Visit to an electrical wholesaler who supplies fitters renewing the supply in older apartment blocks. They want a wall-mounted distribution enclosure for 48 modules, sold empty, with a lockable door. It hangs in stairwells that are escape routes, so it must not feed a fire.

**What goes in**
- 48 modular devices to DIN 43880: 18 mm a module, 90 mm high, 45 mm nose, up to 70 mm deep from a 35 mm rail (IEC 60715, TH35-7.5).
- At least 35 mm between rows for wires, and 55 mm under the lowest row.
- Neutral and earth bars, 9 mm wide, on M4 screws.
- Three M32 cable glands from below (32.5 mm holes).
- M6 earth lugs. Every touchable metal part must bond to earth within 0.1 ohm.

**Limits**
- Shut, with everything that sticks out: 350 wide, 700 high, 140 mm deep.
- 6.5 kg empty. One fitter holds it up while he marks the wall, then hangs it on 6 mm screws.
- IP31 with the door shut. Devices give off up to 50 W.

**Use**
- Each row carries 20 N and takes a 50 N push when a device is clipped on.
- The door opens at least 105 degrees and can be hung on either side on site.
- With the door open, a user should reach toggles only. A 12 mm finger must not get at terminals.
- The fitter must reach all terminals without taking the door off.

**Business**
- 10,000 a year, at a works cost of about 32 euros.
- Our factory is a general sheet-metal house with presses, punching, laser, folding, roll lines, welding and paint. Regular suppliers do turning, cold heading, moulding, die casting, extrusion, rubber and plating, and sell catalogue hardware.

---

**Getting 48 modules into the wall space**

Two rows of 24 need 432 mm of devices, over the 350 allowed. Three rows of 16 need 288 mm. The cover over the terminals must then be about 322 mm wide (a 292 window and 15 each side), but a 350 box with a 21 mm front edge each side leaves an opening of only 308. Five rows fail on height: at the minimum 125 pitch they take 500 + 90, and the 138 I want at the ends makes 728.

So it is four rows of twelve. I set the pitch at 130, which leaves 40 mm between 90 mm devices. Below the lowest row there are 69 mm to the floor of the box. Above the top row come 40 mm for wires, a 9 mm bar and 20 mm to the roof. That adds up to 620 high. The width is 310, with 265 mm rails.

In depth I work from the front plane. The cover's face is at 52 mm and the rail lips are at 97.8, so the device shoulders, 44 mm before the lips, stand 1 mm behind the cover. A 70 mm device ends 27.8 mm behind the front. The lock, with its cam and screw, reaches 24.5 mm, so they pass. The back stands off the wall on pads, which end at 120 mm.

**Sheet and walls**

A moulded plastic box would add fuel to an escape route. Aluminium of equal stiffness would weigh about half as much, but cost more, and the mass limit doesn't demand it. I take cold-rolled DC01 steel, powder coated. Walls, back, door and cover come to about 0.82 m², so in 0.76 mm sheet they weigh 0.82 × 0.76 × 7.85 = 4.9 kg, and the whole box 5.8 kg before coating. In 1.0 mm the box would reach 7.3 kg, over the limit.

Each wall has a 14 mm rim, a return 16 mm deep, a 7 mm lip and a 16 mm rear flange. The door sits flush within the rim, and the lip lies behind its gap. The channel behind the rim is only 12.5 mm wide inside, too narrow for an ordinary brake punch. I could fold plain walls and weld on a separate front frame, but that adds four pieces and their seams. Roll forming makes the section in one pass, and one roll set, respaced for the deeper roof, serves all four walls, 18,500 m a year. I choose it for the cost aim, though it's still to be priced. The price is an even section: no tabs or end laps can grow from the walls, so the corners are welded and dressed, and the cover's tabs are separate stampings.

The roof is 1.5 mm deeper than the other walls. Its flange laps outside the back, and the back outside the other flanges, so drips run off the seams. Closed-end rivets, 22 of them, hold the walls square for welding.

**Keeping a push off the back sheet**

A 50 N push in the middle of a 0.76 mm back would dish it. I hold each rail at two points 200 mm apart, on hat-shaped supports stamped from 1.21 mm steel. They run outward to within 10 mm of the rivet lines, so the side walls take the push. I estimate 0.3 mm of movement there, still to be tested, against 2.5 mm to the wall. The rail itself bends 50 × 200³ / (48 × 210,000 × 331) = 0.12 mm. Half-sheared pegs in the back place the supports, and M5 screws in 5.3 mm slots place the rails. Both matter, because a 45 mm nose has only 0.5 mm each side in its 46 mm window.

The rails are slotted and rolled from galvanised coil. The bar carrier is a shallow galvanised channel, punched and folded, with ten M4 collars, on a fifth pair of the same supports.

**A door that changes sides**

Leaf hinges on the rim would stand proud, and changing sides would need new holes. I use two upright pins instead, screwed through rivet nuts in the door's flanges into nylon liners in the returns of roof and bottom. The returns have pivot holes on both sides and the lock is at mid-height. To change sides, the fitter takes out the pins, moves the liners and turns the door upside down.

The pivot position sets the opening angle. At 6 mm behind the face the door stops against the rim at 115.8 degrees. At 10 mm the door's own corner would jam against the return after about 18 degrees.

The lock-side flange is 16 mm deep and shuts against the lip. A bought quarter-turn cam hooks behind the lip, its tip 17.6 mm past the lip's edge, with 0.8 mm of play. Four coats of 0.08 mm in that stack leave about 0.5, so the cam needn't spring the sheet.

**Covering the terminals, and getting the cover out**

The cover is a punched and folded panel, 250 mm wide, with four windows of 220 × 46. Its top and bottom wings slope forward to tabs behind the lips, so the screws can be driven through the open front and the cover passes the 578 mm opening. It must also pass the hung door. With the door at its stop, the 9 mm hinge flange clears the cover by 1.4 mm; a 12.5 mm flange would foul it.

The cover's side flanges are 31 mm deep and end 1.9 mm behind the cam. At 14 mm they would leave about 24 mm to the lips, which admits a finger. At 31 mm the gap is 9 mm sideways and 5 mm in depth, so √(9² + 5²) = 10.3 mm, which still passes the door's earth lead. The screw slots are only 5.5 mm long, so the cover can sit 0.75 mm off centre, which makes 11.0 mm. The flanges widen forward along the slope of the wings and leave about 2 mm at the corners.

A screwdriver may push 100 N on one tab. At its bend that gives 100 × 7.5 / (15 × 1.21² / 6) = about 200 MPa. Soft DC01 can start to yield there, so the tabs must change to a steel with a guaranteed yield, such as HC260LA at 260 MPa, and then be tested. In 0.76 mm sheet it would be over 500 MPa.

**Bought parts and assembly**

Bought: lock and keys, rivet nuts, liners, grommets, M6 weld studs, rivets, screws, washers, earth nut, key ring and cable tie. The hinge pins are cold-headed to our drawing.

1. Weld the supports and earth stud to the back, and the tabs to roof and bottom. Rivet the walls on, then weld and dress the corners.
2. Weld the door's stud. Mask threads and earth points, and coat.
3. Screw in the rails and carrier.
4. Fit rivet nuts and lock to the door, snap in the liners and hang the door on its pins.
5. Pass the cover in and screw it down. Tie the keys to the lock.

**Check against the brief**

- **Modules:** met. Four rails of 265 mm for 216 mm of devices; 70 mm devices clear the lock by 3.3 mm.
- **Wiring room:** met. 40 mm between rows (35 asked); 64 mm under the lowest row above a fitted grommet (55 asked).
- **Bars, glands, lugs:** met. M4 collars, three 32.5 mm holes, M6 studs on back and door.
- **Earth within 0.1 ohm:** to be tested. The door needs the installer's flexible lead, as its pins turn in nylon.
- **Size:** met. 310 × 621.5 × 123 mm, with grommets and lock face, within 350 × 700 × 140.
- **Mass:** met. 5.8 kg, 0.2 of powder and 0.3 if the sheet runs 0.05 mm over make 6.3, against 6.5.
- **Wall screws:** met, four 7 mm holes for 6 mm screws.
- **IP31:** to be tested. The door gap is 1.8 mm below, 2.4 at the sides and 2.6 above before coating, with the lip behind it. The two spare pivot holes, 6.2 mm wide, are still open and need plugs.
- **50 W:** to be tested. Over 0.41 m² of free wall that is 120 W/m², about 15 K of wall temperature rise at 8 W/m²K and, with the same film inside, 30 K in the air. I leave out vents, but the devices' ratings must be checked at that heat; if they fall short, vents must go in.
- **Row load of 20 N and 50 N push:** the rail is fine by calculation, at most 50 × 200 / 4 × 7.5 / 331 = 57 MPa where soft steel yields from about 140; supports and back to be tested.
- **Door angle and either side:** met, 115.8 degrees against 105.
- **Toggles only:** to be tested with a 12 mm finger. Between the cover's side flanges and the lips there is a gap of 10.3 mm, or 11.0 with the cover off centre. Until the finger has been tried, devices, combs and neutral bar must be finger-safe types.
- **Terminals with the door on:** met. The cover draws straight out with the door at 100 degrees or more; at 90 it must be moved 7 mm left between the lips to miss the earth stud, and further left outside to miss the lock. The two upper cover tabs each stand in front of 15 mm of the neutral and earth bars' line, so there the screwdriver has to slant a little.
- **No fuel for a fire:** the steel body adds none, and the nylon and rubber parts are small. The powder, 1.64 m² × 0.08 mm × 1.5 g/cm³ = 0.2 kg, isn't shown yet: its maker must prove its fire class on steel.
- **Works cost:** not costed yet against the 32 euros; roll tooling and corner welding must be priced before release. The shared roll set, thin steel and absence of a gasket serve it.

One more weak spot is the door stop. It has an arm of only 8.6 mm, so 10 N on the free edge becomes 10 × 270.6 / 8.6 = 315 N at the rim. I expect 10 to 20 N to start setting the sheet. The door therefore needs a stay that catches it past 105 degrees on a longer arm; the model has none yet.

design.py (build123d, millimetres) builds the pieces and their assembly, and ends with product, the parts list, where each made piece names the folder of its shop programs. Its other words: bodies: what moves as one, the first standing still; joins: how the copies of a body hold; joints: a tree, each at 0 in the pose drawn; holds_by: the pair that keeps a setting, or hand, or load; stops: copies that meet at the end of a range; order: each copy with the way it comes from, and how far; show: about six seconds of the product at work; stands: false if it is held, hung or bolted down; mounted: what a wall, door or bench holds; set: formed after fitting; in_place: wound, tied or threaded where it sits; carries: the load of its use; yearly: how many are made in a year; spec: the ratings, loads, sizes and flows of such a product.

FILE: design.py
from math import cos, radians, sin, tan

from build123d import *

WIDTH, DEPTH, HEIGHT = 310, 120, 620
T = 0.76
BEND = 2 * T  # outside radius; the inside radius is one thickness throughout
MID = T / 2
RELIEF = BEND + 0.5  # at the corners of door and dead front
SEAM = 0.2  # each edge stands this far back from a mitre

# Walls: a rim, a return and a lip in front, a flange for the back behind
RIM, RECESS, LIP = 14, 16, 7
PAD_D, PAD_H = 18, 2.5  # round the wall screws, to keep the rivets off the wall
BACK_Y = DEPTH - PAD_H - T
BACK_FLANGE = 16
ROOF_DEPTH = BACK_Y + 2 * T  # the roof laps over the back, and the back over the other walls, to shed drips
END_LENGTH, SIDE_LENGTH = WIDTH - T, HEIGHT - 2 * T  # roof and bottom cover half of the sides' edges, for a corner weld
ENTRY_D, ENTRY_Y, ENTRY_XS = 32.5, 80, (-50, 0, 50)  # for M32 grommets or glands
GROMMET_RIM = 1.5  # under the bottom
CENTRE_Z = GROMMET_RIM + HEIGHT / 2
RIVET_D, RIVET_HOLE, RIVET_INSET, RIVET_PITCH, RIVETS_A_SIDE = 3.2, 3.4, 9, 60, 8
SIDE_RIVETS = [(n - (RIVETS_A_SIDE - 1) / 2) * RIVET_PITCH for n in range(RIVETS_A_SIDE)]
END_RIVETS = (-70, 0, 70)
BACK_W, BACK_H = WIDTH - 4, HEIGHT - 4
WALL_HOLE, WALL_HOLE_X, WALL_HOLE_ZS = 7, 120, (-270, 250)  # the upper two between the top row and the carrier

# Dead front, on tabs behind the lips
ROWS, ROW_PITCH = 4, 130
WINDOW_W, WINDOW_H = 220, 46  # DIN 43880: twelve modules, nose 45 high
DEVICE_H = 90
COVER_W, COVER_Y, COVER_FLANGE = 250, 52, 31  # the flanges end just behind the cam, too near the lips for a finger
SLOPE = 30
TAB_X, TAB_W, TAB_LENGTH, TAB_ROOT = 68, 15, 15, RIM + LIP + 1.1
TAB_T, TAB_FOOT = 1.21, 24
WING_EDGE, SCREW_ALONG = 1.5, 8.5  # up the slope from the tab's root
COVER_SLOT_L, COVER_SLOT_W = 5.5, 4.5
SCREW_D, SCREW_PITCH, SCREW_LENGTH = 4, 0.7, 8

# Rails to IEC 60715 TH35-7.5
RAIL_W, RAIL_TROUGH, RAIL_H, RAIL_T, RAIL_LENGTH = 35, 27, 7.5, 1, 265
RAIL_Y = COVER_Y + T + 45 + RAIL_H  # DIN 43880: the devices' shoulders stand 44 before the lips
SLOT_L, SLOT_W, SLOT_PITCH, RAIL_SLOTS = 18, 5.3, 25, 11
RAIL_SCREW_D, RAIL_SCREW_PITCH = 5, 0.8  # they fill the slots, and so centre each rail on its window

# Supports reach out to the riveted edges of the back, so that the sides bear a push on a rail
SUPPORT_X, SUPPORT_IN, SUPPORT_OUT = 4 * SLOT_PITCH, 19, 36  # the screw, and the ends from there
SUPPORT_W, SUPPORT_TOP, SUPPORT_T = 44, 19, 1.21
SUPPORT_H = BACK_Y - RAIL_Y
PILOT_D = 6  # a hole each side of the screw, which also clears a collar of the carrier
PEG_D, PEG_H, PEG_HOLE, PEG_PITCH = 4, 0.4, 4.1, 34  # half-shears of the back locate the feet
COLLAR_H = 1.3  # round the tapped holes of tabs, supports and carrier

# Carrier for the neutral and earth bars
CARRIER_W, CARRIER_H, CARRIER_T, CARRIER_HOLES, CARRIER_FIXING = 23, 8, 1.21, 10, 5.5
BAR_W, WIRING_ROOM = 9, ROW_PITCH - DEVICE_H  # under the bars there is as much room as between two rows

# Door and pivots
SIDE_GAP, END_GAP = 2.4, 2.2
DOOR_W, DOOR_H = WIDTH - 2 * (RIM + SIDE_GAP), HEIGHT - 2 * (RIM + END_GAP)
DOOR_FLANGE = 12.5  # the flange at the lock is deeper: it shuts against the lip
HINGE_FLANGE = 9
DOOR_OPEN, DOOR_SWING = 89, 115.8
PIVOT_X, PIVOT_Y = 132, 6
HANG_HOLE = 4.5
PIN_D, PIN_LENGTH, PIN_HEAD_D, PIN_HEAD_H, PIN_HEAD_R = 4, 18, 9, 2.8, 1.5
PIN_TIP_D, PIN_TIP_L, PIN_SOCKET, PIN_SOCKET_H = 3.2, 1.5, 3, 1.6
PIN_THREAD, PIN_PITCH, PIN_THREAD_L, PIN_NECK = 5, 0.8, 9, 1.2
BUSH_D, BUSH_LENGTH, BUSH_FLANGE_D, BUSH_FLANGE = 7, 8.5, 10, 1  # an M5 rivet nut as set
BUSH_THREAD_L, BUSH_BORE, BUSH_BULGE_D, BUSH_BULGE = 6.5, 5.6, 8.4, 1.2
LINER_D, LINER_BORE, LINER_LENGTH, LINER_FLANGE_D, LINER_FLANGE = 6, 4.2, 3, 9, 0.8
COAT_ROOM = 0.2  # bushes and liners go into powder-coated holes
BUSH_HOLE, PIVOT_HOLE = BUSH_D + COAT_ROOM, LINER_D + COAT_ROOM

# Earth studs to ISO 13918 PT, for the M6 ring lugs of the installer's bonding leads
STUD_D, STUD_LENGTH, STUD_FOOT_D, STUD_FOOT, EARTH_WASHER_T = 6, 16, 7.5, 0.8, 1.6
WAVE_T = 0.5  # a spring washer, pressed flat
DOOR_STUD_X, DOOR_STUD_Z = 96, 74
BODY_STUD_X, BODY_STUD_Z = 90, 35  # on the back, which carries the rails and the bars

# Cam lock and keys
LOCK_EDGE = 24
LOCK_D, LOCK_FLATS, LOCK_LENGTH, LOCK_PLAY, LOCK_TURN = 19, 16, 16, 0.4, 90
PLUG_D, PLUG_SQUARE, LOCK_FACE, STOP_LUG = 13, 7, 3, 30
NUT_FLATS, NUT_H = 24, 3.5
CAM_REACH, CAM_W, CAM_T, CAM_HOLE, CAM_HOLE_R = 37, 16, 2.3, PLUG_SQUARE + 0.2, 1.5
CAM_RAMP_W, CAM_RAMP_H = 2.5, 1  # a coined edge that draws the door shut
CAM_DEPTH = RECESS + T + 0.8  # the cam turns in behind the lip, with room for the coats and the flange's scatter
PLUG_END, PLUG_THREAD = CAM_DEPTH + CAM_T - 0.2, 10  # the square ends short, so that the screw clamps the cam
TIE_D, TIE_W, TIE_T, TIE_DEPTH = 24, 2.5, 1, 14
RING_R, RING_WIRE, RING_DROP, RING_TWIST = 7.5, 1.4, 20.7, 35
KEY_T, KEY_HOLE, KEY_DROP = 2, 4.5, 8.7

ABOVE = (Align.CENTER, Align.CENTER, Align.MIN)
BELOW = (Align.CENTER, Align.CENTER, Align.MAX)


def on_slope(along, off=0):
    """Depth and height of a point up the tabs' slope, or off it toward the door; their faces lie MID off."""
    c, s = cos(radians(SLOPE)), sin(radians(SLOPE))
    return RECESS + MID + along * c - off * s, TAB_ROOT + along * s + off * c


def channel(width, left, right, t=T):
    """Middle line of a sheet with both edges bent up, from its outside sizes."""
    x = (width - t) / 2
    return [(-x, left), (-x, t / 2), (x, t / 2), (x, right)]


def hat(width, trough, height, t):
    """Middle line of a top hat that lies on its crown, from its outside sizes."""
    half = [((trough - t) / 2, t / 2), ((trough - t) / 2, height - t / 2), (width / 2, height - t / 2)]
    return [(-x, z) for x, z in reversed(half)] + half


def wall_line(depth):
    """Middle line of a wall: lip, return, rim, web and back flange."""
    return [(RECESS + MID, RIM + LIP), (RECESS + MID, RIM - MID), (MID, RIM - MID), (MID, MID),
            (depth - MID, MID), (depth - MID, BACK_FLANGE)]


# Middle lines of the bent sections
TAB_TIP, TAB_Y = on_slope(TAB_LENGTH, MID - TAB_T / 2), RECESS + T + TAB_T / 2
TAB_LINE = [TAB_TIP, (TAB_Y, TAB_TIP[1] - (TAB_TIP[0] - TAB_Y) * tan(radians(SLOPE))), (TAB_Y, T + TAB_T / 2),
            (RECESS + T + TAB_FOOT, T + TAB_T / 2)]
DOOR_ACROSS, DOOR_ALONG = channel(DOOR_W, HINGE_FLANGE, RECESS), channel(DOOR_H, DOOR_FLANGE, DOOR_FLANGE)
WING_Y, WING_Z = on_slope(WING_EDGE, T)
WING_DEPTH = COVER_Y + T - WING_Y
PANEL_H = HEIGHT - 2 * (WING_Z + (WING_DEPTH - MID) * tan(radians(SLOPE)))
WING_W, COVER_FLANGE_L = COVER_W - 2 * RELIEF, PANEL_H - 2 * BEND
COVER_ACROSS = channel(COVER_W, COVER_FLANGE, COVER_FLANGE)
COVER_ALONG = [(WING_Z - HEIGHT / 2, WING_DEPTH), (-PANEL_H / 2, MID), (PANEL_H / 2, MID),
               (HEIGHT / 2 - WING_Z, WING_DEPTH)]
RAIL_LINE = hat(RAIL_W, RAIL_TROUGH, RAIL_H, RAIL_T)
CARRIER_LINE = channel(CARRIER_W, CARRIER_H, CARRIER_H, CARRIER_T)
SUPPORT_LINE = hat(SUPPORT_W, SUPPORT_TOP, SUPPORT_H, SUPPORT_T)


def sheet_section(line, t=T):
    """The section of a bent sheet about its middle line."""
    with BuildSketch() as section:
        with BuildLine():
            FilletPolyline(*line, radius=1.5 * t)
        trace(line_width=t)
    return section.sketch


def tab_seat(off):
    return Location((0, *on_slope(SCREW_ALONG, off)), (SLOPE, 0, 0))


def facing_front(x, y, z):
    return Location((x, y, z), (90, 0, 0))


BOTTOM, ROOF = Pos(0, 0, GROMMET_RIM), Location((0, 0, GROMMET_RIM + HEIGHT), (0, 180, 0))
SIDES = [Location((s * WIDTH / 2, 0, CENTRE_Z), (0, -90 * s, 0)) for s in (-1, 1)]
RIVETS = [(s * (WIDTH / 2 - RIVET_INSET), y) for s in (-1, 1) for y in SIDE_RIVETS]
RIVETS += [(x, s * (HEIGHT / 2 - RIVET_INSET)) for s in (-1, 1) for x in END_RIVETS]
RIVET_HEADS = [(x, ROOF_DEPTH if y == HEIGHT / 2 - RIVET_INSET else BACK_Y + T, CENTRE_Z + y) for x, y in RIVETS]
ROW_OFFSETS = [(row - (ROWS - 1) / 2) * ROW_PITCH for row in range(ROWS)]
CARRIER_OFFSET = ROW_OFFSETS[-1] + DEVICE_H / 2 + WIRING_ROOM + BAR_W / 2
STRIPS = [(offset, RAIL_T) for offset in ROW_OFFSETS] + [(CARRIER_OFFSET, CARRIER_T)]
PEGS = [(x, offset + s * PEG_PITCH / 2) for offset, _ in STRIPS for x in (-SUPPORT_X, SUPPORT_X) for s in (-1, 1)]


def wall(span, length, depth, rivets):
    """A wall along x, outer face on z = 0, mitred for a box of that span."""
    end, mitre = span / 2, span / 2 - SEAM
    with BuildPart() as piece:
        with BuildSketch(Plane.YZ):
            add(sheet_section(wall_line(depth)))
        extrude(amount=length / 2, both=True)
        with BuildSketch(Plane.XZ):  # rim and lip are mitred, the return ends square
            Polygon((end, BEND), (end, RIM + LIP), (mitre - RIM - LIP, RIM + LIP), (mitre - RIM - T, RIM + T),
                    (mitre - RIM, RIM), (mitre - RIM, RIM - T), (mitre - RIM + BEND, RIM - BEND),
                    (mitre - BEND, BEND), align=None)
            mirror(about=Plane.YZ)
        extrude(amount=-(RECESS + T), mode=Mode.SUBTRACT)
        with BuildSketch(Plane.XZ.offset(-depth)):
            if depth == BACK_Y:  # the flanges before the back meet in mitres
                Polygon((end, BEND), (end, BACK_FLANGE), (mitre - BACK_FLANGE, BACK_FLANGE), (mitre - BEND, BEND), align=None)
                mirror(about=Plane.YZ)
            with Locations(*[(x, RIVET_INSET) for x in rivets]):
                Circle(RIVET_HOLE / 2)
        extrude(amount=T, mode=Mode.SUBTRACT)
    return piece.part


def make_side():
    with BuildPart() as side:
        add(wall(HEIGHT, SIDE_LENGTH, BACK_Y, SIDE_RIVETS))
        with Locations((0, BACK_Y / 2, 0)), GridLocations(HEIGHT, BACK_Y, 2, 2):  # its bends end at those of roof and bottom
            Box(2 * (BEND + SEAM), 2 * BEND, 2 * BEND, mode=Mode.SUBTRACT)
    return side.part


def end_wall(depth):
    # The box's corners are welded and dressed, as no brake punch passes the returns
    with BuildPart() as end:
        add(wall(WIDTH, END_LENGTH, depth, END_RIVETS))
        with Locations((-PIVOT_X, PIVOT_Y, RIM), (PIVOT_X, PIVOT_Y, RIM)):  # the door hangs on either side
            Hole(PIVOT_HOLE / 2, T)
    return end.part


def make_roof():
    return end_wall(ROOF_DEPTH)


def make_bottom():
    with BuildPart() as bottom:
        add(end_wall(BACK_Y))
        with Locations(*[(x, ENTRY_Y, T) for x in ENTRY_XS]):
            Hole(ENTRY_D / 2, T)
    return bottom.part


def make_cover_tab():
    # Stands on the wall's web against the lip; a piece of its own, as the rolls can't turn a tab
    with BuildPart() as tab:
        with BuildSketch(Plane.YZ):
            add(sheet_section(TAB_LINE, TAB_T))
        extrude(amount=TAB_W / 2, both=True)
        with Locations(tab_seat(MID)):
            Cylinder((SCREW_D + TAB_T) / 2, TAB_T + COLLAR_H, align=BELOW)
            Hole(SCREW_D / 2, TAB_T + COLLAR_H)
    return tab.part


def make_back():
    with BuildPart() as back:
        with BuildSketch():
            Rectangle(BACK_W, BACK_H)
            with Locations(*RIVETS):
                Circle(RIVET_HOLE / 2, mode=Mode.SUBTRACT)
        extrude(amount=T)
        with Locations(*[(s * WALL_HOLE_X, z) for s in (-1, 1) for z in WALL_HOLE_ZS]):
            Cone(PAD_D / 2, PAD_D / 2 + PAD_H, PAD_H, align=BELOW)
            with Locations((0, 0, T)):
                Cone(PAD_D / 2, PAD_D / 2 + PAD_H, PAD_H, align=BELOW, mode=Mode.SUBTRACT)
            Hole(WALL_HOLE / 2)
        with Locations(*PEGS):
            Cylinder(PEG_D / 2, T + PEG_H, align=ABOVE)
            Cylinder(PEG_D / 2, PEG_H, align=ABOVE, mode=Mode.SUBTRACT)
    return back.part


def make_dead_front():
    with BuildPart() as cover:
        with BuildSketch(Plane.YZ):
            add(sheet_section(COVER_ALONG))
        extrude(amount=WING_W / 2, both=True)
        with BuildSketch(Plane.XZ):
            add(sheet_section(COVER_ACROSS))
        extrude(amount=COVER_FLANGE_L / 2, both=True)
        near = COVER_FLANGE_L / 2
        far = near + (COVER_FLANGE - BEND) * tan(radians(SLOPE))
        with BuildSketch(*[Plane.YZ.offset(s * (COVER_W - T) / 2) for s in (-1, 1)]):  # the flanges widen along the wings
            Polygon((-near, BEND), (near, BEND), (far, COVER_FLANGE), (-far, COVER_FLANGE), align=None)
        extrude(amount=MID, both=True)
        with BuildSketch():
            with GridLocations(0, ROW_PITCH, 1, ROWS):
                Rectangle(WINDOW_W, WINDOW_H)
        extrude(amount=T, mode=Mode.SUBTRACT)
        y, z = on_slope(SCREW_ALONG, T)
        wings = [Plane(Location((0, s * (HEIGHT / 2 - z), COVER_Y + T - y), (s * (90 - SLOPE), 0, 0))) for s in (-1, 1)]
        with BuildSketch(*wings):  # short slots keep the cover central; its screws come out to free it
            with GridLocations(2 * TAB_X, 0, 2, 1):
                SlotOverall(COVER_SLOT_L, COVER_SLOT_W)
        extrude(amount=T, both=True, mode=Mode.SUBTRACT)
    return cover.part


def make_door():
    """Outer face on z = 0, the lock toward +x."""
    with BuildPart() as door:
        for plane, line, length in ((Plane.XZ, DOOR_ACROSS, DOOR_H), (Plane.YZ, DOOR_ALONG, DOOR_W)):
            with BuildSketch(plane):
                add(sheet_section(line))
            extrude(amount=length / 2 - T - SEAM, both=True)
            with GridLocations(DOOR_W, DOOR_H, 2, 2):
                Box(2 * RELIEF, 2 * RELIEF, 2 * RELIEF, mode=Mode.SUBTRACT)
        with BuildSketch(Plane.XZ):
            with Locations((-PIVOT_X, PIVOT_Y)):
                Circle(BUSH_HOLE / 2)
            with Locations((PIVOT_X, PIVOT_Y)):
                Circle(HANG_HOLE / 2)
        extrude(amount=DOOR_H / 2, both=True, mode=Mode.SUBTRACT)
        with BuildSketch():  # the usual 19 x 16 hole of a cam lock
            with Locations((DOOR_W / 2 - LOCK_EDGE, 0)):
                Circle((LOCK_D + LOCK_PLAY) / 2)
                Rectangle(LOCK_FLATS + LOCK_PLAY, 2 * LOCK_D, mode=Mode.INTERSECT)
        extrude(amount=T, mode=Mode.SUBTRACT)
    return door.part


def make_din_rail():
    with BuildPart() as rail:
        with BuildSketch(Plane.YZ):
            add(sheet_section(RAIL_LINE, RAIL_T))
        extrude(amount=RAIL_LENGTH / 2, both=True)
        with BuildSketch():
            with GridLocations(SLOT_PITCH, 0, RAIL_SLOTS, 1):
                SlotOverall(SLOT_L, SLOT_W)
        extrude(amount=RAIL_T, mode=Mode.SUBTRACT)
    return rail.part


def make_rail_support():
    """Its screw at the origin, the box's side toward +x."""
    with BuildPart() as support:
        with BuildSketch(Plane.YZ.offset(-SUPPORT_IN)):
            add(sheet_section(SUPPORT_LINE, SUPPORT_T))
        extrude(amount=SUPPORT_IN + SUPPORT_OUT)
        Cylinder((RAIL_SCREW_D + SUPPORT_T) / 2, SUPPORT_T + COLLAR_H, align=ABOVE)
        Hole(RAIL_SCREW_D / 2)
        with GridLocations(SLOT_PITCH, 0, 2, 1):
            Hole(PILOT_D / 2)
        with GridLocations(0, PEG_PITCH, 1, 2):
            Hole(PEG_HOLE / 2)
    return support.part


def make_bar_carrier():
    # Its tapped collars take the installer's earth bar and shrouded neutral bar
    with BuildPart() as carrier:
        with BuildSketch(Plane.YZ):
            add(sheet_section(CARRIER_LINE, CARRIER_T))
        extrude(amount=RAIL_LENGTH / 2, both=True)
        with GridLocations(SLOT_PITCH, 0, CARRIER_HOLES, 1):
            Cylinder((SCREW_D + CARRIER_T) / 2, CARRIER_T + COLLAR_H, align=ABOVE)
            Hole(SCREW_D / 2)
        with GridLocations(2 * SUPPORT_X, 0, 2, 1):
            Hole(CARRIER_FIXING / 2)
    return carrier.part


def make_hinge_bush():
    """A knurled rivet nut, set in the door's flange; its inner end on z = 0."""
    with BuildPart() as bush:
        Cylinder(BUSH_D / 2, BUSH_LENGTH + T, align=BELOW)
        with Locations((0, 0, -BUSH_LENGTH)):
            Cylinder(BUSH_BULGE_D / 2, BUSH_BULGE, align=ABOVE)
        with Locations((0, 0, -BUSH_LENGTH - T)):
            Cylinder(BUSH_FLANGE_D / 2, BUSH_FLANGE, align=BELOW)
        Hole(PIN_THREAD / 2)
        with Locations((0, 0, -BUSH_THREAD_L)):
            Cylinder(BUSH_BORE / 2, BUSH_LENGTH, align=BELOW, mode=Mode.SUBTRACT)
    return bush.part


def make_hinge_pin():
    # A neck lets the head screw tight against its bush; the plain end turns in a liner
    with BuildPart() as pin:
        Cylinder(PIN_HEAD_D / 2, PIN_HEAD_H, align=ABOVE)
        fillet(pin.edges().sort_by(Axis.Z)[-1], PIN_HEAD_R)
        with Locations((0, 0, -PIN_NECK)):
            Cylinder(PIN_THREAD / 2, PIN_THREAD_L - PIN_NECK, align=BELOW)
        Cylinder(PIN_D / 2, PIN_LENGTH - PIN_TIP_L, align=BELOW)
        with Locations((0, 0, -PIN_LENGTH)):
            Cone(PIN_TIP_D / 2, PIN_D / 2, PIN_TIP_L, align=ABOVE)
        with BuildSketch(Plane.XY.offset(PIN_HEAD_H)):
            RegularPolygon(PIN_SOCKET / 2, 6, major_radius=False)
        extrude(amount=-PIN_SOCKET_H, mode=Mode.SUBTRACT)
    return pin.part


def make_pivot_liner():
    # Snaps into the wall's return and bears the pin; the lower one's flange carries the door
    r, bore = LINER_D / 2, LINER_BORE / 2
    with BuildPart() as liner:
        with BuildSketch(Plane.XZ):
            Polygon((bore, -LINER_LENGTH), (r - 0.3, -LINER_LENGTH), (r + 0.3, -1), (r, -1), (r, 0), (LINER_FLANGE_D / 2, 0),
                    (LINER_FLANGE_D / 2, LINER_FLANGE), (bore, LINER_FLANGE), align=None)
        revolve()
        Box(LINER_FLANGE_D, 1, 2 * LINER_LENGTH, align=(Align.MIN, Align.CENTER, Align.CENTER), mode=Mode.SUBTRACT)  # slit
    return liner.part


def make_lock_cam():
    with BuildPart() as cam:
        with BuildSketch():
            with Locations((0, (CAM_REACH - CAM_W / 2) / 2)):
                SlotOverall(CAM_REACH + CAM_W / 2, CAM_W, rotation=90)
            RectangleRounded(CAM_HOLE, CAM_HOLE, CAM_HOLE_R, mode=Mode.SUBTRACT)
        extrude(amount=CAM_T)
        front = cam.faces().sort_by(Axis.Z)[0]
        chamfer(front.outer_wire().edges(), CAM_RAMP_W, CAM_RAMP_H, reference=front)
    return cam.part


def stop_sector(start, arc, height):
    # A part of the ring behind the lock's barrel, where its stop works
    with BuildPart() as sector:
        with BuildSketch(Plane.XZ.rotated((0, 0, start))):
            with Locations((LOCK_D / 2, LOCK_LENGTH)):
                Rectangle(2.5, height, align=(Align.MAX, Align.MIN))
        revolve(revolution_arc=arc)
    return sector.part


def make_lock_housing():
    with BuildPart() as housing:
        with BuildSketch():
            Circle(LOCK_D / 2)
            Rectangle(LOCK_FLATS, LOCK_D, mode=Mode.INTERSECT)
        extrude(amount=LOCK_LENGTH)
        Cylinder(11.5, LOCK_FACE, align=BELOW)  # bezel
        chamfer(housing.edges().sort_by(Axis.Z)[0], 1.5)
        add(stop_sector(-90 - STOP_LUG / 2, STOP_LUG, 1))
        Hole(PLUG_D / 2)
    return housing.part


def make_lock_plug():
    with BuildPart() as plug:
        with Locations((0, 0, CAM_DEPTH)):
            Cylinder((PLUG_D - 0.1) / 2, CAM_DEPTH + LOCK_FACE, align=BELOW)
            Cylinder(LOCK_FLATS / 2, CAM_DEPTH - LOCK_LENGTH - 0.1, align=BELOW)  # stop washer
        add(stop_sector(-90 - STOP_LUG / 2, STOP_LUG + LOCK_TURN, 2), mode=Mode.SUBTRACT)
        with BuildSketch(Plane.XY.offset(CAM_DEPTH)):
            RectangleRounded(PLUG_SQUARE, PLUG_SQUARE, CAM_HOLE_R)
        extrude(amount=PLUG_END - CAM_DEPTH)
        with Locations((0, 0, PLUG_END)):
            Hole(SCREW_D / 2, PLUG_THREAD)
        with Locations((0, 0, -LOCK_FACE)):  # keyway
            Box(KEY_T + 0.2, 7.5, 10, align=ABOVE, mode=Mode.SUBTRACT)
    return plug.part


def make_key():
    """Hangs from its hole at the origin."""
    with BuildPart() as key:
        with BuildSketch() as outline:
            with Locations((0, -4.5)):
                Rectangle(21, 19)
            chamfer(outline.vertices(), 5.5)
            Polygon((-4.5, -14), (-4.5, -20), (-3.5, -20), (-3.5, -22), (-2, -24), (-3.2, -26), (-1.8, -28), (-3.5, -30),
                    (-2.6, -32), (-3.5, -33.5), (-1, -36), (1.5, -36), (3.5, -34), (3.5, -20), (4.5, -20), (4.5, -14), align=None)
            Circle(KEY_HOLE / 2, mode=Mode.SUBTRACT)
        extrude(amount=KEY_T / 2, both=True)
        with BuildSketch(Plane.XY.offset(KEY_T / 2), Plane.XY.offset(-KEY_T / 2)):  # sunk panel and ward groove
            with Locations((0, -6)):
                RectangleRounded(12, 5, 0.5)
            with Locations((1, -26)):
                Rectangle(1.5, 22)
        extrude(amount=0.4, both=True, mode=Mode.SUBTRACT)
    return key.part


def make_key_ring():
    # The two turns of the split ring as one
    with BuildPart() as ring:
        Torus(RING_R, RING_WIRE / 2)
    return ring.part


def make_cable_tie():
    with BuildPart() as tie:
        Cylinder(TIE_D / 2 + TIE_T, TIE_W)
        with PolarLocations(TIE_D / 2 + 2.5, 1, start_angle=-130, rotate=False):
            Box(4, 4.5, 4.5)  # head
            Box(TIE_T, 72, TIE_W, rotation=(7, 0, 0), align=(Align.CENTER, Align.MAX, Align.CENTER))  # tail
        Hole(TIE_D / 2)
    return tie.part


def make_earth_stud():
    with BuildPart() as stud:
        Cylinder(STUD_D / 2, STUD_LENGTH, align=ABOVE)
        chamfer(stud.edges().sort_by(Axis.Z)[-1], 0.6)
        Cylinder(STUD_FOOT_D / 2, STUD_FOOT, align=ABOVE)
    return stud.part


def make_grommet():
    # Shuts a cable entry until a cable pierces its membrane
    with BuildPart() as grommet:
        with BuildSketch(Plane.XZ):
            r = ENTRY_D / 2
            Polygon((0, -GROMMET_RIM), (r + 2.5, -GROMMET_RIM), (r + 2.5, 0), (r, 0), (r, T), (r + 1.2, T), (r - 1, 6),
                    (r - 2.5, 6), (r - 2.5, -0.5), (0, -0.5), align=None)
        revolve()
    return grommet.part


def make_screw(d, head_d, head_h, collar_d=None):
    """A cross-recessed pan head screw; its collar spans a slot."""
    with BuildPart() as screw:
        Cylinder(head_d / 2, head_h, align=ABOVE)
        fillet(screw.edges().sort_by(Axis.Z)[-1], 1.7)
        if collar_d:
            Cylinder(collar_d / 2, 1, align=ABOVE)
        Cylinder(d / 2, SCREW_LENGTH, align=BELOW)
        with Locations((0, 0, head_h)):
            Box(4.4, 1, 1.8, align=BELOW, mode=Mode.SUBTRACT)
            Box(1, 4.4, 1.8, align=BELOW, mode=Mode.SUBTRACT)
    return screw.part


def make_rivet():
    """A closed-end blind rivet as set, its head on z = 0."""
    r, grip = RIVET_D / 2, 2 * T
    with BuildPart() as rivet:
        with BuildSketch(Plane.XZ):
            with BuildLine():
                Polyline((0, 1.1), (0, -5), (r, -5), (r, -3.5), (2.3, -2.5), (2.3, -grip), (r, -grip), (r, 0), (3, 0))
                TangentArc((0, 1.1), (3, 0), tangent=(1, 0))
            make_face()
        revolve()
        Hole(0.9, grip)
    return rivet.part


def make_washer(bore, outside, thickness):
    with BuildPart() as washer:
        Cylinder(outside / 2, thickness, align=ABOVE)
        Hole(bore / 2)
    return washer.part


def make_nut(thread, flats, height):
    with BuildPart() as nut:
        with BuildSketch():
            RegularPolygon(flats / 2, 6, major_radius=False)
        extrude(amount=height)
        Hole(thread / 2)
    return nut.part


# The door stands on its lower liner. On it, x points to the lock, y up and z into the box.
DOOR_Z = GROMMET_RIM + RIM + LINER_FLANGE + BUSH_FLANGE + DOOR_H / 2
DOOR = Location((PIVOT_X, PIVOT_Y, DOOR_Z), (0, 0, DOOR_OPEN)) * Location((-PIVOT_X, -PIVOT_Y, 0), (-90, 0, 180))
PIVOTS = [DOOR * Location((-PIVOT_X, s * (DOOR_H / 2 - T - BUSH_LENGTH), PIVOT_Y), (90 * s, 0, 0)) for s in (-1, 1)]
LOCK = DOOR * Pos(DOOR_W / 2 - LOCK_EDGE, 0, 0)
RING = LOCK * Location((0, -RING_DROP, TIE_DEPTH), (0, -RING_TWIST, 0))
STUDS = [facing_front(BODY_STUD_X, BACK_Y, BODY_STUD_Z), DOOR * Pos(-DOOR_STUD_X, DOOR_STUD_Z - DOOR_Z, T)]
INWARD = Plane(DOOR).z_dir
SEATS = [(facing_front(s * SUPPORT_X, RAIL_Y, CENTRE_Z + offset) * Rot(0, 0, turn), t)
         for offset, t in STRIPS for s, turn in ((-1, 180), (1, 0))]
TABS = [end * Pos(x, 0, 0) for end in (BOTTOM, ROOF) for x in (-TAB_X, TAB_X)]
COVER_SCREWS = [tab * tab_seat(MID + T) for tab in TABS]
LINERS = [BOTTOM * Pos(PIVOT_X, PIVOT_Y, RIM), ROOF * Pos(-PIVOT_X, PIVOT_Y, RIM)]

if __name__ == "__main__":
    side, rail, support = make_side(), make_din_rail(), make_rail_support()
    bush, pin, stud, key = make_hinge_bush(), make_hinge_pin(), make_earth_stud(), make_key()
    rivet, cover_screw, rail_screw = make_rivet(), make_screw(SCREW_D, 7.5, 3.1, 9.4), make_screw(RAIL_SCREW_D, 9, 3.5, 11.5)
    grommet, tab, liner = make_grommet(), make_cover_tab(), make_pivot_liner()
    assembly = Compound(children=[
        BOTTOM * make_bottom(),  # Bottom-1
        ROOF * make_roof(),  # Roof-1
        *[place * side for place in SIDES],  # Side
        facing_front(0, BACK_Y + T, CENTRE_Z) * make_back(),  # Back-1
        *[Location(head, (-90, 0, 0)) * rivet for head in RIVET_HEADS],  # Rivet
        *[seat * Rot(180, 0, 0) * support for seat, _ in SEATS],  # Rail support
        *[place * tab for place in TABS],  # Cover tab
        *[BOTTOM * Pos(x, ENTRY_Y, 0) * grommet for x in ENTRY_XS],  # Grommet
        *[facing_front(0, RAIL_Y, CENTRE_Z + offset) * rail for offset in ROW_OFFSETS],  # DIN rail
        Location((0, RAIL_Y - CARRIER_T, CENTRE_Z + CARRIER_OFFSET), (-90, 0, 0)) * make_bar_carrier(),  # Bar carrier-1
        *[seat * Pos(0, 0, t) * rail_screw for seat, t in SEATS],  # Rail screw
        STUDS[0] * stud,  # Earth stud-1
        STUDS[0] * Pos(0, 0, STUD_FOOT) * make_washer(6.4, 12, EARTH_WASHER_T),  # Earth washer-1
        STUDS[0] * Pos(0, 0, STUD_FOOT + EARTH_WASHER_T) * make_washer(6.4, 12, WAVE_T),  # Earth spring washer-1
        STUDS[0] * Pos(0, 0, STUD_FOOT + EARTH_WASHER_T + WAVE_T) * make_nut(STUD_D, 10, 5.2),  # Earth nut-1
        facing_front(0, COVER_Y + T, CENTRE_Z) * make_dead_front(),  # Dead front-1
        *[place * cover_screw for place in COVER_SCREWS],  # Cover screw
        DOOR * make_door(),  # Door-1
        STUDS[1] * stud,  # Earth stud-2
        *[place * bush for place in PIVOTS],  # Hinge bush
        *[place * pin for place in PIVOTS],  # Hinge pin
        *[place * liner for place in LINERS],  # Pivot liner
        LOCK * make_lock_housing(),  # Lock housing-1
        LOCK * make_lock_plug(),  # Lock plug-1
        LOCK * Pos(0, 0, T) * make_nut(LOCK_D, NUT_FLATS, NUT_H),  # Lock nut-1
        LOCK * Pos(0, 0, CAM_DEPTH) * make_lock_cam(),  # Lock cam-1
        LOCK * Pos(0, 0, CAM_DEPTH + CAM_T) * make_washer(4.3, 12, 1),  # Cam washer-1
        LOCK * Pos(0, 0, CAM_DEPTH + CAM_T + 1) * make_washer(4.3, 9, WAVE_T),  # Cam spring washer-1
        LOCK * Pos(0, 0, CAM_DEPTH + CAM_T + 1 + WAVE_T) * make_screw(SCREW_D, 8, 3.1),  # Cam screw-1
        LOCK * Pos(0, (LOCK_D - TIE_D) / 2, TIE_DEPTH) * make_cable_tie(),  # Cable tie-1
        RING * make_key_ring(),  # Key ring-1
        *[RING * Location((s * (KEY_T + 0.2) / 2, -KEY_DROP, 0), (0, 90, 0)) * key for s in (-1, 1)],  # Key
    ])


def copies(name, count):
    return [f"{name}-{n + 1}" for n in range(count)]


def thread(male, d, pitch, start, end):
    return [{"male": male, "d": d, "pitch": pitch, "from": [0, 0, start], "to": [0, 0, end]}]


def put(names, way, travel):
    return {"put": names, "from": list(way), "travel": travel}


PAINTED = {"material": "steel DC01", "finish": "#c3c6c9 paint"}  # RAL 7035 powder
GALVANISED = {"material": "galvanised steel DX51D", "finish": "zinc steel"}
PLATED = {"material": "mild steel S235", "finish": "zinc steel"}
CAM_LOCK = {"bought": "wafer cam lock M19 x 16, quarter turn", "material": "zinc", "finish": "chrome"}
FRONT, BEHIND, UP, DOWN = (0, -1, 0), (0, 1, 0), (0, 0, 1), (0, 0, -1)
CAM_STACK = ["Lock cam-1", "Cam washer-1", "Cam spring washer-1", "Cam screw-1"]
SUPPORTS = copies("Rail support", len(SEATS))
TAB_HOSTS = dict(zip(copies("Cover tab", len(TABS)), ["Bottom-1"] * 2 + ["Roof-1"] * 2))
RAIL_SCREWS = copies("Rail screw", len(SEATS))
UNDER_LIP = [[0, -30, 0], [0, 0, -30], [0, -DEPTH, 0]]


def with_tabs(host):
    """Roof and bottom take their tabs before they go in."""
    tabs = [tab for tab, on in TAB_HOSTS.items() if on == host]
    inward = 30 if host == "Bottom-1" else -30
    return {"group": host, "steps": [{"put": [host]}, {"put": tabs, "path": [[0, 10, 0], [0, 0, inward]]}]}


product = {
    "name": "Wall-mounted distribution enclosure, 48 modules",
    "yearly": 10000,
    "pieces": {
        "Bottom": {"folder": "bottom", **PAINTED},
        "Roof": {"folder": "roof", **PAINTED},
        "Side": {"folder": "side", **PAINTED},
        "Back": {"folder": "back", **PAINTED},
        "Rail support": {"folder": "rail_support", **PAINTED},
        "Cover tab": {"folder": "cover_tab", **PAINTED},
        "Dead front": {"folder": "dead_front", **PAINTED},
        "Door": {"folder": "door", **PAINTED},
        "DIN rail": {"folder": "din_rail", **GALVANISED},
        "Bar carrier": {"folder": "bar_carrier", **GALVANISED},
        "Hinge pin": {"folder": "hinge_pin", **PLATED, "material": "cold-heading steel C10C",
                      "threads": thread(True, PIN_THREAD, PIN_PITCH, -PIN_NECK, -PIN_THREAD_L)},
        "Hinge bush": {"bought": "knurled blind rivet nut M5, flat head", **PLATED, "set": True,
                       "threads": thread(False, PIN_THREAD, PIN_PITCH, 0, -BUSH_THREAD_L)},
        "Lock cam": {"bought": "straight cam, supplied with the cam lock", **PLATED},
        "Pivot liner": {"bought": "slit nylon clip bearing 4 x 6 for 0.8 sheet", "material": "PA6", "finish": "light grey plastic"},
        "Grommet": {"bought": "membrane grommet for an M32 hole", "material": "TPE", "finish": "light grey plastic"},
        "Lock housing": {**CAM_LOCK, "threads": thread(True, LOCK_D, 1, 0, LOCK_LENGTH)},
        "Lock plug": {**CAM_LOCK, "threads": thread(False, SCREW_D, SCREW_PITCH, PLUG_END, PLUG_END - PLUG_THREAD)},
        "Lock nut": {"bought": "cam lock nut M19 x 1", **PLATED,
                     "threads": thread(False, LOCK_D, 1, 0, NUT_H)},
        "Key": {"bought": "key, supplied with the cam lock", "material": "brass C260", "finish": "chrome"},
        "Key ring": {"bought": "split ring 16", "material": "spring steel", "finish": "chrome"},
        "Cable tie": {"bought": "cable tie 2.5 x 150", "material": "PA6", "finish": "black plastic"},
        "Earth stud": {"bought": "weld stud ISO 13918 PT M6 x 16, copper-plated", "material": "mild steel S235", "finish": "copper",
                       "threads": thread(True, STUD_D, 1, STUD_FOOT, STUD_LENGTH)},
        "Earth washer": {"bought": "ISO7089 M6"},
        "Earth spring washer": {"bought": "DIN137 M6"},
        "Cam spring washer": {"bought": "DIN137 M4"},
        "Earth nut": {"bought": "ISO4032 M6"},
        "Rivet": {"bought": "closed-end blind rivet ISO 15976 3.2 x 6, steel", **PAINTED, "material": "mild steel S235", "set": True},
        "Rail screw": {"bought": "collar head screw DIN 967 M5 x 8", **PLATED,
                       "threads": thread(True, RAIL_SCREW_D, RAIL_SCREW_PITCH, 0, -SCREW_LENGTH)},
        "Cover screw": {"bought": "collar head earthing screw M4 x 8, serrated", **PLATED,  # no teeth drawn
                        "threads": thread(True, SCREW_D, SCREW_PITCH, 0, -SCREW_LENGTH)},
        "Cam washer": {"bought": "large washer ISO 7093 4.3 x 12 x 1", **PLATED},
        "Cam screw": {"bought": "ISO7045 M4x8"},
    },
    "bodies": {
        "box": ["Bottom-1"],
        "door": ["Door-1", "Earth stud-2", *copies("Hinge bush", 2), *copies("Hinge pin", 2), "Lock housing-1", "Lock nut-1",
                 "Cable tie-1", "Key ring-1", *copies("Key", 2)],
        "cam": ["Lock plug-1", *CAM_STACK],
    },
    "joins": [
        *[[end, side, "weld"] for end in ("Bottom-1", "Roof-1") for side in copies("Side", 2)],  # TIG along corners and mitres
        *[["Back-1", side, "weld"] for side in copies("Side", 2)],  # the same seams run onto the back's corners, and earth the walls
        *[[name, "Back-1", "weld"] for name in SUPPORTS],  # a spot at each end of each foot
        *[[tab, host, "weld"] for tab, host in TAB_HOSTS.items()],  # a spot on the web and one on the lip
        ["Earth stud-1", "Back-1", "weld"], ["Earth stud-2", "Door-1", "weld"],  # capacitor discharge
        *[[name, "Door-1", "stake"] for name in copies("Hinge bush", 2)],
        *[[name, "Bottom-1", "snap"] for name in copies("Grommet", len(ENTRY_XS))],
        ["Pivot liner-1", "Bottom-1", "snap"], ["Pivot liner-2", "Roof-1", "snap"],
        ["Cable tie-1", "Lock housing-1", "tie"],
        *[["Key ring-1", name, "linked"] for name in ("Cable tie-1", *copies("Key", 2))],
    ],
    "joints": [
        {"name": "door", "type": "hinge", "on": "box", "moves": "door", "at": [PIVOT_X, PIVOT_Y, DOOR_Z], "axis": UP,
         "range": [-DOOR_OPEN, DOOR_SWING - DOOR_OPEN], "holds_by": "hand"},
        {"name": "lock", "type": "hinge", "on": "door", "moves": "cam", "at": list(LOCK.position), "axis": list(-INWARD),
         "range": [0, LOCK_TURN], "holds_by": ["Lock plug-1", "Lock housing-1"]},  # wafers hold it; only a key frees them
    ],
    "stops": [
        {"joint": "door", "at": -DOOR_OPEN, "between": ["Door-1", "Side-1"]},
        {"joint": "door", "at": DOOR_SWING - DOOR_OPEN, "between": ["Door-1", "Side-2"]},
        *[{"joint": "lock", "at": at, "between": ["Lock plug-1", "Lock housing-1"]} for at in (0, LOCK_TURN)],
    ],
    "order": [
        {"put": ["Back-1"]},
        put([*SUPPORTS, "Earth stud-1"], FRONT, 30),
        put(copies("Side", 2), FRONT, 40),
        *[with_tabs(name) for name in ("Bottom-1", "Roof-1")],
        put(["@Bottom-1"], DOWN, 40),
        put(["@Roof-1"], UP, 40),
        put(copies("Rivet", len(RIVETS)), BEHIND, 20),  # in bare metal; they hold the walls square for welding
        *[put([name], FRONT, DEPTH) for name in ("Earth washer-1", "Earth spring washer-1", "Earth nut-1")],  # after coating
        put(copies("Grommet", len(ENTRY_XS)), DOWN, 20),
        put(copies("DIN rail", ROWS), FRONT, DEPTH),
        put(RAIL_SCREWS[:-2], FRONT, DEPTH),
        *[{"put": names, "path": UNDER_LIP} for names in (["Bar carrier-1"], RAIL_SCREWS[-2:])],
        {"group": "door", "steps": [
            {"put": ["Door-1"]},
            put(["Earth stud-2"], INWARD, 30),
            put(["Hinge bush-1"], DOWN, 20),
            put(["Hinge bush-2"], UP, 20),
            put(["Lock housing-1", "Lock plug-1"], -INWARD, 30),
            *[put([name], INWARD, 30) for name in ("Lock nut-1", *CAM_STACK)],
        ]},
        {"put": ["Pivot liner-1"], "path": [[0, 0, 10], [0, -30, 0]]},
        {"put": ["Pivot liner-2"], "path": [[0, 0, -10], [0, -30, 0]]},
        put(["@door"], FRONT, 40),
        {"put": ["Hinge pin-1"], "path": [[0, 0, 20], [-30, 0, 0], [0, -40, 0]]},
        {"put": ["Hinge pin-2"], "path": [[0, 0, -20], [-30, 0, 0], [0, -40, 0]]},
        # Past the hung door, as in service: left between the lips for its stud, then further for its lock
        {"put": ["Dead front-1"], "path": [[0, -20, 0], [-7, 0, 0], [0, -40, 0], [-23, 0, 0], [0, -DOOR_W, 0]]},
        *[put([name], Plane(place).z_dir, 60) for name, place in zip(copies("Cover screw", 4), COVER_SCREWS)],
        {"group": "keys", "steps": [
            {"put": ["Key-1"]},
            put(["Key-2"], Plane(RING).x_dir, 20),
            {"put": ["Key ring-1"], "in_place": "opened"},
        ]},
        put(["@keys"], INWARD, 40),
        {"put": ["Cable tie-1"], "in_place": "tied"},
    ],
    "show": [
        {"move": {"door": -DOOR_OPEN}, "seconds": 1.8},
        {"move": {"lock": LOCK_TURN}, "seconds": 0.8},
        {"move": {"lock": 0}, "seconds": 0.8},
        {"move": {"door": DOOR_SWING - DOOR_OPEN}, "seconds": 2},
        {"move": {"door": 0}, "seconds": 0.8},
    ],
    "stands": False,
    "mounted": ["Back-1"],  # by its four pads only, on the installer's wall screws
    "carries": [{"on": [name], "newtons": 20} for name in copies("DIN rail", ROWS)],  # twelve modules and their wiring
    "spec": {
        # These rate the gear that may be fitted: the box is sold without devices, bars or earth leads
        "volts": 400, "amps": 125, "hz": 50, "ka": 6, "watts_lost": 50, "cooling": "AN",
        "ip": 31,  # on the wall, with the door shut
        "grams": 5800,
        "size": [WIDTH, None, GROMMET_RIM + HEIGHT],
        "mates": [*[[name, "DIN rail"] for name in copies("DIN rail", ROWS)],
                  *[["Bottom-1", "gland hole M32", [x, ENTRY_Y, GROMMET_RIM], DOWN] for x in ENTRY_XS],
                  *[[name, "stud M6"] for name in copies("Earth stud", 2)]],
    },
}
